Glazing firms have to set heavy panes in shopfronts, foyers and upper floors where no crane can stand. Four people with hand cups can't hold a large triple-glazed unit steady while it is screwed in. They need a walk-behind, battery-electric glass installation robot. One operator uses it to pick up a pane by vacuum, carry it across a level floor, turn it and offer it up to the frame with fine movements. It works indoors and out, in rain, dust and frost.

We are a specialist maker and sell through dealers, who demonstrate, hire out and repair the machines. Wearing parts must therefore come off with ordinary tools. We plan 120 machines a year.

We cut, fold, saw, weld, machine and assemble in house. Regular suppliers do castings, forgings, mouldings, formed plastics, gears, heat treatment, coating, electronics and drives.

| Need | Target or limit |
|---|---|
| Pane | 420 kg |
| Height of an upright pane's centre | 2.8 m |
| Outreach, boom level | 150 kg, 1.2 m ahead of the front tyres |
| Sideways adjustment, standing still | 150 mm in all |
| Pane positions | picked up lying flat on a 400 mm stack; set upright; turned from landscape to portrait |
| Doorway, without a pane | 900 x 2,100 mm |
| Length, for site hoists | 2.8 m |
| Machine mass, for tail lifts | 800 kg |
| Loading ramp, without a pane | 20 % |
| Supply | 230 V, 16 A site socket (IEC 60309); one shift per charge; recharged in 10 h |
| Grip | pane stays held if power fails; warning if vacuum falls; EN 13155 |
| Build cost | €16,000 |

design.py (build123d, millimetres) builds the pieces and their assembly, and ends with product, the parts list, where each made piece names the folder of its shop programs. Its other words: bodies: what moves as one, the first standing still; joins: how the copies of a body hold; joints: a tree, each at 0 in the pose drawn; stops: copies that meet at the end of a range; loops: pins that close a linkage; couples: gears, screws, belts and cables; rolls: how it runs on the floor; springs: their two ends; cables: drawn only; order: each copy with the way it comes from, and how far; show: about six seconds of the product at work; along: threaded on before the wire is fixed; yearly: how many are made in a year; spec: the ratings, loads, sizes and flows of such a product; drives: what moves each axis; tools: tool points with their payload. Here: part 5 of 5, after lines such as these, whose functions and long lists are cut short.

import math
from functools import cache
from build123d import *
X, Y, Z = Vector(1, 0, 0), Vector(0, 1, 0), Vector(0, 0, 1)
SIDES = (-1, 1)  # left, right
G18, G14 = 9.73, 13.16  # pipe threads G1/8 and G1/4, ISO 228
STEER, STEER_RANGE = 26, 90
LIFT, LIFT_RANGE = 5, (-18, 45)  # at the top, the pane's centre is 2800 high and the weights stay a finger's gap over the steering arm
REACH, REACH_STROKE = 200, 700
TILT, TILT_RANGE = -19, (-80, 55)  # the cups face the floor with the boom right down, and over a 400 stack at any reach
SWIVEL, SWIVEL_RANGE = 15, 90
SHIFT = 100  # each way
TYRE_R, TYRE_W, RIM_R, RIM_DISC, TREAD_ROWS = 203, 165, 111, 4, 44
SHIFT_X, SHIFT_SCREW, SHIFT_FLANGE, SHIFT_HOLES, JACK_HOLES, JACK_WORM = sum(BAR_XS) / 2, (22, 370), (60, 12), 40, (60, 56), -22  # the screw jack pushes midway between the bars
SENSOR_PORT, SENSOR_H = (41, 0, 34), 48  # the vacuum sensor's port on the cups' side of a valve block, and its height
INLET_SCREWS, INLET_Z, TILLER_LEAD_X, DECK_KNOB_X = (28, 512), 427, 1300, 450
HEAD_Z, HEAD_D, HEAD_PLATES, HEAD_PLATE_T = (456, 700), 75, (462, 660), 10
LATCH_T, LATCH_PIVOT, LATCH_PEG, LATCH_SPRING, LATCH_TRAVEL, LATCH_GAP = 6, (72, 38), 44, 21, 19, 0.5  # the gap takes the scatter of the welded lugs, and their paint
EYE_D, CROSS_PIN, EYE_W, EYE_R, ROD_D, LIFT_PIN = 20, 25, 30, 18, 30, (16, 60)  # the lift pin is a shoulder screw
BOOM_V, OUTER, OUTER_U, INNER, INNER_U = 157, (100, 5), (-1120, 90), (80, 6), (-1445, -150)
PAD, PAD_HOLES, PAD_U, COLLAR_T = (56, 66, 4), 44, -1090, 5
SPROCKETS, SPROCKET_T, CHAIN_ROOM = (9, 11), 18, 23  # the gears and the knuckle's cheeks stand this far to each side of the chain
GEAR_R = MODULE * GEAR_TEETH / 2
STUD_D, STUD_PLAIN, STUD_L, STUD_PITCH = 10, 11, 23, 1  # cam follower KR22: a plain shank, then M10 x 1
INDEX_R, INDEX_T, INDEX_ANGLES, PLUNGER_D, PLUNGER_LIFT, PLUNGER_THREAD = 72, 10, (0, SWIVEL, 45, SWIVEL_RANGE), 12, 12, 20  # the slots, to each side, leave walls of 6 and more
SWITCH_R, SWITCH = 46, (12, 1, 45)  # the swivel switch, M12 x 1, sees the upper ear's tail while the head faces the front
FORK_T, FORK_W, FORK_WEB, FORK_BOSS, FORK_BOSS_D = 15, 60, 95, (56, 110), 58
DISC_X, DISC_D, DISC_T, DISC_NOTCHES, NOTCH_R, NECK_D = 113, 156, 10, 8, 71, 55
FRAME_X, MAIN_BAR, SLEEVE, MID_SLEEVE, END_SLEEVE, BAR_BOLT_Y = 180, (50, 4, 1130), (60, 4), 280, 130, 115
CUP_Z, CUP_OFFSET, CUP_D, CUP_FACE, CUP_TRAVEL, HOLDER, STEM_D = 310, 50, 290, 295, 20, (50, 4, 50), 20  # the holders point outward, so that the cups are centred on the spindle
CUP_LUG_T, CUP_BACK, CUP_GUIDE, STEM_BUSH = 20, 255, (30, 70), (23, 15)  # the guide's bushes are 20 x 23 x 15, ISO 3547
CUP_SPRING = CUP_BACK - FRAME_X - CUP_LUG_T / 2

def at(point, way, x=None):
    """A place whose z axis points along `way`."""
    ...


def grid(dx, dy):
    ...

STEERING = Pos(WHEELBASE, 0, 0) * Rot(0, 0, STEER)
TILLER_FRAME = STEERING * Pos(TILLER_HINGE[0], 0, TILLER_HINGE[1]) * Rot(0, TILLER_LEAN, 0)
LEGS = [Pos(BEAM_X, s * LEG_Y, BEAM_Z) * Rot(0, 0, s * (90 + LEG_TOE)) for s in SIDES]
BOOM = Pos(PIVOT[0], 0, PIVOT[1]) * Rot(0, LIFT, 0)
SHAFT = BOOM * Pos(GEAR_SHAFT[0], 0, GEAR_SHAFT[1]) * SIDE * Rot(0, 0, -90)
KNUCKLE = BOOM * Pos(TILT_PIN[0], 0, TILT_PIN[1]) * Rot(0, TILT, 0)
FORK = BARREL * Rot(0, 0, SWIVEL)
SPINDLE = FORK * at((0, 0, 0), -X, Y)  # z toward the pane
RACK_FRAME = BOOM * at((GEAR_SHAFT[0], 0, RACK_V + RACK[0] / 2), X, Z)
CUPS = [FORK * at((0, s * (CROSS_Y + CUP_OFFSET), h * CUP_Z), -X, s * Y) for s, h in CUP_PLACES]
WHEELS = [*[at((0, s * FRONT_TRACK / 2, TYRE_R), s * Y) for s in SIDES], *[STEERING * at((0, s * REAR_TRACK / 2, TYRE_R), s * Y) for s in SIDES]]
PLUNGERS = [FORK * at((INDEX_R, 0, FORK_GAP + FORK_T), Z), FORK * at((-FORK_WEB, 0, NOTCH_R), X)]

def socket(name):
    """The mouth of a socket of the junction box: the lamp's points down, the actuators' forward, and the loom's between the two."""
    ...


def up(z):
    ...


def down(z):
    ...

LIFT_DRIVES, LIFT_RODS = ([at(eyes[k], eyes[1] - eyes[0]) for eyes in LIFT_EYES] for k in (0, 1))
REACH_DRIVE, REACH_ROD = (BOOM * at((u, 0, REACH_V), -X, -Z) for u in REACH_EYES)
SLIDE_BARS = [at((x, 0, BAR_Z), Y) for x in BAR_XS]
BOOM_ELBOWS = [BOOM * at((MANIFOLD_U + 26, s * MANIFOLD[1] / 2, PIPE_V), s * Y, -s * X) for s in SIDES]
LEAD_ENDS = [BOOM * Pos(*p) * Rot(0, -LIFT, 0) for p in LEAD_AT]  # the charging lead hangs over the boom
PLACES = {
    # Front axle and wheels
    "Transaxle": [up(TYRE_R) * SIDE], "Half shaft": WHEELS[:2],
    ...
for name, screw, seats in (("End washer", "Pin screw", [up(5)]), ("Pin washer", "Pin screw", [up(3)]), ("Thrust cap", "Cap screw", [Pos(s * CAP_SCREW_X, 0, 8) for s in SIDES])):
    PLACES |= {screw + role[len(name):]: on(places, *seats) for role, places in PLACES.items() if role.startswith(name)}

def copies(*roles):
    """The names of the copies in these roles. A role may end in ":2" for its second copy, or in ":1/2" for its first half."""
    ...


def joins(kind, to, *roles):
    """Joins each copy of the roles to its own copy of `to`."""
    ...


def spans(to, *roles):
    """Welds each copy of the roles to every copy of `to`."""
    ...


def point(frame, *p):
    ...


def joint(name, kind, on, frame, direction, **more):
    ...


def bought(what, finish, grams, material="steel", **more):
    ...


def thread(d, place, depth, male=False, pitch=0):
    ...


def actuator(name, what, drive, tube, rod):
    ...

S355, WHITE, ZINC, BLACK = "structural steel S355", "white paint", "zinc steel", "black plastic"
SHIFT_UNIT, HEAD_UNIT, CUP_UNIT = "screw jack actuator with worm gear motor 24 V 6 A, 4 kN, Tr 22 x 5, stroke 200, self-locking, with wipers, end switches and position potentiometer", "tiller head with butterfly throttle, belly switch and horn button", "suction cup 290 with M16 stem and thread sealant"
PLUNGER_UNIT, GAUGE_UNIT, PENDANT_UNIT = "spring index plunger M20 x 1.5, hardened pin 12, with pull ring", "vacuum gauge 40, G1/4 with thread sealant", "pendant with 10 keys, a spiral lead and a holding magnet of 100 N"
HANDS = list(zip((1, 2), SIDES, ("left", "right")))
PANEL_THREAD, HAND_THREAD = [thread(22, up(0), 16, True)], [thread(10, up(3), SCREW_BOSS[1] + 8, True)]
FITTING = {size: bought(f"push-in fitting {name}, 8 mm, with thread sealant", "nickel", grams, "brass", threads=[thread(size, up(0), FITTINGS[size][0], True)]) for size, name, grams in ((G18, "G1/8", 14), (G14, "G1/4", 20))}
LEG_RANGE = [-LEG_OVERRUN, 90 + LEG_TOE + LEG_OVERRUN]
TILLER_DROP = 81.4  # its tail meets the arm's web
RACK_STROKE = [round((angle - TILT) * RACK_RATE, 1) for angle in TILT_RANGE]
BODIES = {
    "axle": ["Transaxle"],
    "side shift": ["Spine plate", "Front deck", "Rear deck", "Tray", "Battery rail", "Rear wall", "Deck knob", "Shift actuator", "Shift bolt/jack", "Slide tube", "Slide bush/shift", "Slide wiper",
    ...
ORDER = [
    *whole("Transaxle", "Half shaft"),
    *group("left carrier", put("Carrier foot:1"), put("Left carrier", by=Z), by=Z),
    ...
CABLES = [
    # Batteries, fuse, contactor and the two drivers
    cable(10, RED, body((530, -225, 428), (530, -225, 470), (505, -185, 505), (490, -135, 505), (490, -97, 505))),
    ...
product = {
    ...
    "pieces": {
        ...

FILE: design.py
        "Head seal": bought("shaft seal 40 x 50 x 7, NBR", "black rubber", 11, "rubber"), "Slide wiper": bought("rod wiper 40 x 50 x 7, NBR", "black rubber", 10, "rubber"),
        **{name: bought(f"steel-backed PTFE-lined {what}, ISO 3547", "tin", grams) for name, what, grams in (
            ("Bush", "flanged bush 30 x 34 x 26", 45), ("Big bush", "flanged bush 40 x 44 x 16", 42), ("Slide bush", "bush 40 x 44 x 30", 58), ("Stem bush", "bush 20 x 23 x 15", 11))},
        "Shift actuator": bought(SHIFT_UNIT, BLACK, 2600, "aluminium", threads=[thread(8, at((x, y, 0), -Z), 18) for x, y in grid(*JACK_HOLES)]),
        "Shift rod": bought(SHIFT_UNIT, "steel", 1150, threads=[thread(8, Pos(s * SHIFT_HOLES / 2, 0, 0), SHIFT_FLANGE[1]) for s in SIDES]),
        **actuator("Lift", "ball screw actuator 24 V 20 A 16 kN, stroke 550, with brake, end switches, Hall sensor and position potentiometer", 5500, 2400, 2600),
        **actuator("Reach", "ball screw actuator 24 V 16 A 10 kN, stroke 700, with brake, end switches and position potentiometer", 4800, 2600, 2800),
        **actuator("Tilt", "ball screw actuator 24 V 24 A 25 kN, stroke 260, with brake, end switches and position potentiometer", 6000, 1100, 1500),
        "Battery": bought("front-terminal AGM battery 12 V 105 Ah", "dark grey plastic", 32500, "ABS"), "Foam pad": bought("self-adhesive EPDM foam pad 100 x 20 x 12", "black rubber", 4, "foam"),
        "Charger": bought("battery charger 230 V to 24 V 15 A, fused, with a drive interlock contact that opens on mains", "aluminium", 1500, "aluminium"),
        "Traction controller": bought("traction controller 24 V 70 A, 180 A peak, with brake output and inputs for run, full speed and emergency reverse", BLACK, 900, "aluminium"),
        "Actuator driver": bought("five-channel reversing motor driver 24 V, 5 x 25 A, fused, with brake outputs and terminals that pass the position signals on", "aluminium", 600, "aluminium"),
        "Contactor": bought("contactor 24 V 150 A", BLACK, 450, "PA6"), "Fuse box": bought("fuse box with fuses of 125 A, 20 A and 15 A, each on its own stud", BLACK, 160, "PA6"),
        "Overload sensor": bought("ring load cell 5 kN, 0.2 %, safe to 15 kN, 62 x 42 x 20, sealed, with radial gland and amplifier 24 V, output 0.5 to 4.5 V", "stainless steel", 210),
        "Slope sensor": bought("two-axis inclinometer 24 V for an upright wall, 15 degrees each way, outputs 0.5 to 4.5 V", BLACK, 90, "PA6"),
        "Vacuum sensor": bought("vacuum transducer 5 V, 0 to -1 bar, output 0.5 to 4.5 V, G1/8 with thread sealant", "stainless steel", 45, threads=[thread(G18, up(0), 8, True)]),
        "Swivel switch": bought("inductive proximity switch 24 V, M12 x 1 with shoulder and locking patch, flush, 4 mm, PNP, normally open", "nickel", 25, "brass",
                                threads=[thread(SWITCH[0], up(INDEX_T), INDEX_T, True, SWITCH[1])]),
        "Siren": bought("siren 24 V 105 dB with back-up cell; while its arming loop is closed, it sounds when its supply is cut", "#d0201c plastic", 220, "ABS"),
        "Junction box": bought("sealed junction box with four keyed sockets, one of them angled, 30 A", BLACK, 190, "PA6", threads=[thread(20, socket("loom"), 12)]),
        "Loom plug": bought("keyed plug 30 A with M20 x 1.5 locking ring and strain-relief boot", BLACK, 35, "PA6", threads=[thread(20, up(0), 10, True)]),
        "Deck knob": bought("knob 24 with M6 stud", BLACK, 14, "PA6", threads=[thread(6, up(0), 10, True)]),
        "Pump": bought("diaphragm vacuum pump 24 V 2 A, 30 l/min, with intake filter and water trap", BLACK, 1300, "aluminium"),
        "Valve block": bought("vacuum valve block 24 V with filter, check valve, the pump's vacuum switch and an impulse valve that stays at grip or release without current", "aluminium", 600, "aluminium",
                              threads=[thread(G18, Pos(SENSOR_PORT), 10)]),
        "Reservoir": bought("vacuum reservoir 0.75 l", "aluminium", 500, "aluminium"),
        "Mains inlet": bought("mains inlet IEC 60309 230 V 16 A with cord grip", "#1d5fc4 plastic", 160, "PA6", threads=[thread(5, at((0, s * INLET_SCREWS[0] / 2, INLET_SCREWS[1]), X), 12) for s in SIDES]),
        "Stop button": bought("emergency stop button 22 mm", "#d0201c plastic", 60, "PA6", threads=PANEL_THREAD), "Horn button": bought("push button 22 mm", "#e8c21a plastic", 35, "PA6", threads=PANEL_THREAD),
        "Key switch": bought("key switch 22 mm", BLACK, 60, "PA6", threads=PANEL_THREAD), "Battery gauge": bought("battery gauge 24 V, 22 mm", BLACK, 30, "PA6", threads=PANEL_THREAD),
        "Pendant socket": bought("socket and plug, 12 poles, 22 mm", BLACK, 60, "PA6", threads=PANEL_THREAD), "Loom gland": bought("conduit gland 22 mm", BLACK, 20, "PA6", threads=PANEL_THREAD),
        "Panel nut": bought("panel nut M22 x 1.5", BLACK, 3, "PA6", threads=[thread(22, up(5), 5)]),
        "Hose elbow": bought("swivel elbow G1/4 with hose tail and thread sealant", ZINC, 130, threads=[thread(G14, up(0), 9, True)]),
        "Tiller head": bought(HEAD_UNIT, BLACK, 1500, "PA6"), "Belly button": bought(HEAD_UNIT, "#a8222c plastic", 120, "PA6"), "Butterfly": bought(HEAD_UNIT, "#f07818 plastic", 40, "PA6"),
        "Friction washer": bought("rubber-bonded friction lining washer 13 x 36 x 3", "black rubber", 4, "rubber"), "Disc spring": bought("disc spring DIN 2093 A 25, 25 x 12.2 x 1.5", "blackened steel", 4),
        "Latch spring": bought("compression spring 1 x 9.4 x 27, 7 active coils, ends ground", "stainless steel", 1.5),  # solid at 9; the latch squeezes it to 11.6
        "Cup spring": bought("compression spring 3 x 37 x 90, 6 active coils, ends ground", "stainless steel", 47),
        "Shoulder screw": bought("shoulder screw ISO 7379 16 x 60, M12, with locking patch", "blackened steel", 145, threads=[thread(12, up(-LIFT_PIN[1]), 18, True)]),
        "Pipe coupler": bought("cutting-ring coupler 12 to 8, ISO 8434", "nickel", 50, "brass"),
        "Vacuum gauge": bought(GAUGE_UNIT, "stainless steel", 90, threads=[thread(G14, up(0), 9, True)]), "Gauge dial": bought(GAUGE_UNIT, "white plastic", 5, "ABS"),
        "Warning lamp": bought("LED warning lamp 24 V 2 W with M5 stud", BLACK, 90, "PC", threads=[thread(5, up(0), 5, True)]),
        "Tail knob": bought("ball knob 22 with M6 stud", BLACK, 12, "PA6", threads=[thread(6, up(0), 12, True)]),
        "Pendant": bought(PENDANT_UNIT, BLACK, 260, "ABS"), "Keypad": bought(PENDANT_UNIT, "light grey plastic", 15, "ABS"),
        "Cam follower": bought("cam follower KR22, M10 x 1", "steel", 45, threads=[thread(STUD_D, up(-STUD_PLAIN), STUD_L - STUD_PLAIN, True, STUD_PITCH)]),
        "Chain": bought("high-strength roller chain ANSI 100 heavy, 172 kN, 20 links", "blackened steel", 3000),
        "Index plunger": bought(PLUNGER_UNIT, "stainless steel", 70, threads=[thread(PLUNGER_THREAD, up(0), FORK_T, True)]), "Plunger pin": bought(PLUNGER_UNIT, "stainless steel", 70),
        "Bar cap": bought("tube plug 50 x 50", "black rubber", 30, "rubber"),
        "Clamp lever": bought("clamp lever M10 x 25, steel stud with dog point", "#f05a18 plastic", 80, "PA6", threads=HAND_THREAD),
        "Wing screw": bought("wing screw M10 x 25, steel stud with dog point", BLACK, 35, "PA6", threads=HAND_THREAD),
        "Stem fitting": FITTING[G18], "Hose fitting": FITTING[G14], "Y piece": bought("push-in Y piece 8 mm", "light grey plastic", 12, "PA6"),
        "Cup plate": bought(CUP_UNIT, "#c9ccce aluminium", 850, "aluminium", threads=[thread(16, down(-14), 14, True)]), "Cup pad": bought(CUP_UNIT, "#565b60 rubber", 1100, "rubber"),
    },
    "bodies": {name: copies(*roles) for name, roles in BODIES.items()},
    "joins": [
        *joins("weld", "Carrier foot:1", "Left carrier"), *joins("weld", "Carrier foot:2", "Right carrier"),
        *spans("Spine plate", "Front deck", "Rear deck", "Tray", "Rear wall", "Slide tube", "Trunnion", "Head plate", "Mast", "Beam"), *joins("weld", "Spine plate", "Front stay", "Rear stay", "Cover rest"),
        *spans("Head plate", "Head tube"), *spans("Tray", "Rear wall", "Battery rail"),
        *spans("Mast", "Pivot boss", "Lashing eye"), *spans("Beam", "Upper ear", "Lower ear"),
        *joins("press", "Slide tube", "Slide bush/shift", "Slide wiper"), *joins("press", "Pivot boss", "Bush/pivot"), *joins("press", "Head tube", "Slide bush/kingpin", "Head seal"),
        *joins("glue", "Battery strap", "Foam pad/strap"), *[pair for k, _, _ in HANDS for pair in joins("glue", f"Battery rail:{2 * k}", f"Foam pad/rail:{k}/2")],
        *spans("Keel", "Kingpin", "Rear axle"), *spans("Arm hub", "Left arm", "Right arm"), *spans("Left arm", "Right arm"), *joins("weld", "Left arm", "Switch boss"), *joins("press", "Rear hub", "Outer ring", "Hub cap"),
        *joins("weld", "Leg tube", "Leg block", "Leg cap", "Latch lug"), *joins("weld", "Leg cap", "Roller stub"), *joins("press", "Leg block", "Stop dowel"),
        *spans("Outer tube", "Cheek", "Boom cap", "Lifting eye", "Bridge", "Reach lug", "Short conduit", "Long conduit"), *spans("Boom cap", "Tail plate"),
        *spans("Outer tube", "Collar plate"),  # 5 mm fillets along the tube's corners and behind; the plates brace the mouth against the pads
        *spans("Tail plate", "Weight pin"), *joins("press", "Short conduit", "Conduit bush:1/2"), *joins("press", "Long conduit", "Conduit bush:2/2"),
        *joins("crimp", "Vacuum pipe", "Pipe coupler"),  # a nut drives the cutting ring into the pipe
        *joins("glue", "Manifold", "Vacuum pipe"), *joins("magnet", "Cheek:2", "Pendant"), *joins("glue", "Pendant", "Keypad"),
        *spans("Inner tube", "Bulkhead"),  # a 6 mm fillet all round each front face, the deeper one first
        *spans("Nose plate", "Inner tube", "Nose tie"), *joins("weld", "Nose plate", "Tension lug"), *spans("Rack", "Rack lug"),
        *joins("press", "Small sprocket", "Bush/gear"), *joins("glue", "Small sprocket", "Gear"),  # the hexagons drive the gears; retaining compound keeps them against their shoulders
        *spans("Tilt hub", "Knuckle cheek", "Large sprocket"),  # first a 5 mm fillet on each side of the sprocket; then the hub's bevels are filled from outside, flush with the cheeks
        *spans("Swivel block", "Knuckle cheek", "Index plate"), *joins("press", "Tilt hub", "Bush/tilt"), *joins("press", "Swivel block", "Bush/swivel"),
        *spans("Fork web", "Upper fork ear", "Lower fork ear", "Fork boss"), *joins("press", "Fork boss", "Big bush"), *spans("Spindle", "Index disc", "Middle sleeve"),
        *joins("weld", "End sleeve", "Cross bar", "Gusset", "Screw boss/lever"), *joins("weld", "Cross bar", "Gusset"), *joins("weld", "Cup holder", "Cup lug", "Screw boss/wing"), *joins("press", "Main bar", "Bar cap"),
        *joins("weld", "Cup lug", "Cup guide"), *joins("press", "Cup guide", "Stem bush"),
    ],

    "joints": [
        joint("side shift", "slide", "axle", SLIDE_BARS[0], Z, range=[-SHIFT, SHIFT]),  # on the floor the rear wheels stay put, and the differential lets the machine yaw 5 degrees about them
        *[joint(f"{hand} drive", "hinge", "axle", Pos(WHEELS[k - 1].position), Y) for k, _, hand in HANDS],
        joint("steering", "hinge", "side shift", STEERING * up(HEAD_Z[0]), Z, range=[-STEER_RANGE - STEER, STEER_RANGE - STEER], holds_by="hand"),
        *[joint(f"{hand} rear wheel", "hinge", "steering", WHEELS[k + 1], s * Z) for k, s, hand in HANDS],
        joint("tiller", "hinge", "steering", TILLER_FRAME, Y, range=[0, TILLER_DROP], holds_by=["Friction washer-1", "Tiller-1"]),
        *[one for k, s, hand in HANDS for one in (
            joint(f"{hand} leg", "hinge", "side shift", LEGS[k - 1], -s * Z, range=LEG_RANGE, after={f"{hand} latch": LATCH_TRAVEL}, holds_by=[f"Latch-{k}", f"Upper ear-{k}"]),
            joint(f"{hand} latch", "hinge", f"{hand} leg", LEGS[k - 1] * Pos(LATCH_PIVOT[0], 0, LATCH_PIVOT[1]), Y, range=[0, LATCH_TRAVEL]),
            joint(f"{hand} roller", "hinge", f"{hand} leg", PLACES["Roller"][k - 1], Z),
            joint(f"{hand} lift case", "hinge", "side shift", LIFT_DRIVES[k - 1], Y), joint(f"{hand} lift rod", "slide", f"{hand} lift case", LIFT_RODS[k - 1], Z))],
        joint("lift", "hinge", "side shift", BOOM, Y, range=[angle - LIFT for angle in LIFT_RANGE]),
        *[joint(name, "ball", "lift", end, Z, slack=True) for name, end in zip(("mains coupler", "mains plug"), LEAD_ENDS)],  # they dangle on the charging lead
        joint("telescope", "slide", "lift", BOOM * Pos(PAD_U, 0, BOOM_V), -X, range=[-REACH, REACH_STROKE - REACH]),
        joint("reach case", "hinge", "lift", REACH_DRIVE, Y), joint("reach rod", "slide", "reach case", REACH_ROD, Z),
        joint("tilt", "hinge", "telescope", KNUCKLE, Y, range=[angle - TILT for angle in TILT_RANGE]),
        joint("gear shaft", "hinge", "telescope", SHAFT, -Z), joint("rack", "slide", "telescope", RACK_FRAME, -Z, range=RACK_STROKE),
        joint("swivel", "hinge", "tilt", FORK, Z, range=[-SWIVEL_RANGE - SWIVEL, SWIVEL_RANGE - SWIVEL], after={"swivel lock": PLUNGER_LIFT}, holds_by=["Plunger pin-1", "Index plate-1"]),
        joint("rotation", "hinge", "swivel", SPINDLE * up(DISC_X), Z, after={"rotation lock": PLUNGER_LIFT}, holds_by=["Plunger pin-2", "Index disc-1"]),  # the hoses allow half a turn each way
        *[joint(name, "slide", "swivel", PLUNGERS[k], Z, range=[0, PLUNGER_LIFT], holds_by=[f"Plunger pin-{k + 1}", f"Index plunger-{k + 1}"]) for k, name in enumerate(("swivel lock", "rotation lock"))],
        *[joint(f"cup {k + 1}", "slide", "rotation", cup * up(FRAME_X), -Z, range=[0, CUP_TRAVEL]) for k, cup in enumerate(CUPS)],
    ],
    "stops": [
        *[{"joint": "side shift", "at": s * SHIFT, "between": ["Slide tube-1", f"{hand.title()} carrier-1"]} for _, s, hand in HANDS],
        *[{"joint": "steering", "at": s * STEER_RANGE - STEER, "between": ["Keel-1", f"Spine plate-{k}"]} for k, s, _ in HANDS],
        *[{"joint": "tiller", "at": angle, "between": ["Tiller-1", "Left arm-1"]} for angle in (0, TILLER_DROP)],
        *[stop for k, _, hand in HANDS for stop in (
            *[{"joint": f"{hand} leg", "at": angle, "between": [f"Stop dowel-{k}", f"Upper ear-{k}"]} for angle in LEG_RANGE],
            {"joint": f"{hand} latch", "at": 0, "between": [f"Latch-{k}", f"Leg block-{k}"]}, {"joint": f"{hand} latch", "at": LATCH_TRAVEL, "between": [f"Latch-{k}", f"Leg tube-{k}"]})],
        {"joint": "telescope", "at": -REACH, "between": ["Reach rod-1", "Reach tube-1"]}, {"joint": "telescope", "at": REACH_STROKE - REACH, "between": ["Reach rod-1", "Reach wiper-1"]},
        *[{"joint": "swivel", "at": s * SWIVEL_RANGE - SWIVEL, "between": ["Lower fork ear-1", f"Knuckle cheek-{3 - k}"]} for k, s, _ in HANDS],
        *[{"joint": name, "at": lift, "between": [f"Plunger pin-{k + 1}", f"Index plunger-{k + 1}"]} for k, name in enumerate(("swivel lock", "rotation lock")) for lift in (0, PLUNGER_LIFT)],
        *[{"joint": f"cup {k}", "at": travel, "between": [f"{piece}-{k}", f"Cup guide-{k}"]} for k in range(1, 5) for travel, piece in ((0, "Stem washer"), (CUP_TRAVEL, "Cup stem"))],
    ],
    "loops": [{"between": [rod_body, body], "at": point(place), "axis": [0, 1, 0]} for rod_body, body, place in (
        ("left lift rod", "lift", LIFT_RODS[0]), ("right lift rod", "lift", LIFT_RODS[1]), ("reach rod", "telescope", REACH_ROD))],
    "couples": [{"follows": "gear shaft", "drive": "tilt", "between": ["Small sprocket-1", "Large sprocket-1"], "belt": "Chain-1", "ratio": round(SPROCKETS[1] / SPROCKETS[0], 4)},
                {"follows": "rack", "drive": "gear shaft", "ratio": round(math.radians(GEAR_R), 4), "between": ["Rack-1", "Gear-1"]}],
    "springs": [*[{"copy": f"Latch spring-{k}", "from": [f"{hand} leg", point(PLACES["Latch spring"][k - 1])], "to": [f"{hand} latch", point(PLACES["Latch spring"][k - 1], 0, 0, LATCH_SPRING)]} for k, _, hand in HANDS],
                *[{"copy": f"Cup spring-{k + 1}", "from": ["rotation", point(cup, 0, 0, CUP_BACK - CUP_SPRING)], "to": [f"cup {k + 1}", point(cup, 0, 0, CUP_BACK)]} for k, cup in enumerate(CUPS)]],
    "drives": [
        # The brake holds 480 Nm at the wheels, more than the motor's 380: 35 % of slope empty and 21 % with the rated pane, where it climbs 27 and 17
        *[{"joint": f"{hand} drive", "by": ["Transaxle-1", f"Half shaft-{k}"], "rated": 62, "peak": 190, "speed": 390, "brake": True} for k, _, hand in HANDS],  # one motor turns both through the differential
        {"joint": "side shift", "by": ["Shift actuator-1", "Shift rod-1"], "rated": 4000, "peak": 6000, "speed": 8, "brake": True},
        {"joint": "lift", "by": ["Lift tube-1", "Lift rod-1"], "rated": 14000, "peak": 17000, "speed": 1.2, "brake": True},
        {"joint": "telescope", "by": ["Reach tube-1", "Reach rod-1"], "rated": 10000, "peak": 13000, "speed": 10, "brake": True},
        {"joint": "tilt", "by": ["Tilt tube-1", "Tilt rod-1"], "rated": 2180, "peak": 2400, "speed": 3, "brake": True},  # 25 kN on the gears' 84, by 11 : 9, at 85 %; the driver limits the current
    ],
    # Tipping guard. The board reads lift, reach, tilt and shift from the actuators, the floor's slope, the swivel switch and the load on the rear wheels.
    # From these it weighs the pane, which counts as 420 kg until then, and follows the centre of mass. It refuses every move, driving too, that would leave, on the slope that it measures,
    #   under 80 kg on the rear wheels or under 5 degrees to tip forward; a swivelled head counts as turned back to the front, which takes up to 108 kg off them;
    #   under 5 degrees to tip sideways at full lock, or under 3 if the head were then swivelled by hand. The stabilisers' rollers aren't counted.
    # So it carries 420 kg drawn in at any lift and up to 2750 high, 395 kg at 2800, and 190 kg level at full reach. Swivelled, 420 kg rise to 35 degrees, and shift 95 level and 50 at 20 degrees.
    # At those limits a wheel lifts at 0.86 m/s2, against the ramps' 0.5; tipping takes 41 J forward, and sideways 1.7 times what the creep of 0.2 m/s brings (23 J), so a sudden stop by the brake can't do it.
    # It leaves creep only with the boom under 10 degrees, the head in front, the shift centred, under 3 degrees of slope and over 250 kg on the rear wheels. These then lift at 3.4 m/s2 or more,
    # where the brake gives 2.5 with that pane; sideways it bears 2.4, where a 45 degree turn gives 1.6. With a signal outside 0.5 to 4.5 V it only draws the boom in
    # Above level it moves the lift only while the switch in the steering arm sees the folded tiller. Without a pane, on more than 3 degrees of slope with the nose uphill, it only lets the machine back off
    "tools": [{"on": "Middle sleeve-1", "at": point(SPINDLE, 0, 0, CUP_FACE), "payload_kg": 420}],
    "rolls": {"along": [-1, 0, 0], "wheels": [[f"{hand} drive", f"Tyre-{k}"] for k, _, hand in HANDS]},
    # Supply: two 12 V 105 Ah blocks in series give 24 V to the fuse box, which has a stud behind each of its three fuses. The charger feeds them 15 A through its 20 A fuse from the 230 V inlet, whose earth is screwed to the chassis.
    # Drive rail, 24 V, 125 A fuse, behind the contactor, whose coil the key switch, the stop button, the board's watchdog and, while it is plugged in, the charger break:
    #   traction controller: axle motor 55 A, 165 A peak, by two 16 mm2 leads, its brake 1.5 A by a twin lead;
    #   actuator driver (5 x 25 A): both lift motors 20 A with brakes, Hall sensors and potentiometers, and the side shift 6 A with its potentiometer, each by its own lead;
    #   reach 16 A and tilt 24 A with their brakes, end switches and potentiometers, and the swivel switch, by the loom, the junction box and the boom's conduits.
    #   The driver passes the four positions and the swivel switch on to the board, in its lead to the control box.
    # Vacuum rail, 24 V, 15 A fuse, ahead of the contactor, so that a stop holds the pane. The board's main relay switches it: on with the key, while the battery has 22 V or more,
    # and on without the key for as long as a latching relay says that a pane is held. Otherwise nothing draws current. Behind it each load has a fuse of its own:
    #   pumps 2 x 2 A, each run by the vacuum switch of its reservoir alone; the controller has no line to them;
    #   impulse valves 2 x 0.3 A, which go to release only with the key on and the pendant's enable key held;
    #   the warning lamp, by the loom; load cell, slope sensor and battery gauge; the tiller switch, by the tiller's lead;
    #   the siren, armed while the main relay is called for. It sounds from its own cell unless the controller keeps pulsing a watchdog, so also when the controller or the supply fails.
    # Logic rail, 5 V 0.15 A, from the board's 9 to 72 V regulator behind a surge clamp: controller, pendant, horn buttons, the run and full-speed lines to the drivers, and a vacuum sensor on each circuit's cups.
    # With a pane held, less than 0.6 bar of vacuum in either circuit or a sensor outside 0.5 to 4.5 V sounds the siren, lights the lamp and stops the lifting, whatever the cause.
    # The cores of the throttle and the belly switch pass straight through the control box, to the traction controller's throttle and emergency reverse.
    # The board reads the throttle there too: without a pane, on more than 3 degrees of slope with the nose uphill, it drops the run line while the throttle asks for forward.
    "cables": CABLES,
    "order": ORDER,
    "show": [{"move": {"steering": -STEER, "tiller": 80, "telescope": -REACH, "lift": -10, "tilt": 24}, "seconds": 1.2},
             {"move": {"roll": 400, **{f"{hand} rear wheel": -round(math.degrees(400 / TYRE_R)) for _, _, hand in HANDS}, "swivel lock": PLUNGER_LIFT, "rotation lock": PLUNGER_LIFT}, "seconds": 1.2},
             {"move": {"lift": 30, "tilt": -16, "swivel": -SWIVEL}, "seconds": 1.5}, {"move": {"rotation": 90}, "seconds": 1},
             {"move": {"swivel lock": 0, "rotation lock": 0, "side shift": 80, "telescope": 400}, "seconds": 1.5}],
    "spec": {"grams": 680000, "volts": 24, "loads": [{"on": "Middle sleeve-1", "newtons": 4120, "way": [0, 0, -1], "at": point(SPINDLE, 0, 0, CUP_FACE)}],
             "flows": [*[{"of": "air", "bar": -0.75, "in": point(cup, 0, 0, CUP_FACE - 14), "out": point(fitting, 0, 0, 18), "bore": 5} for cup, fitting in zip(CUPS, PLACES["Stem fitting"])],
                       *[{"of": "air", "bar": -0.75, "in": point(coupler, 0, 0, 42), "out": point(elbow, 50, 0, 35), "bore": 5} for coupler, elbow in zip(PLACES["Pipe coupler"], BOOM_ELBOWS)]]},
}
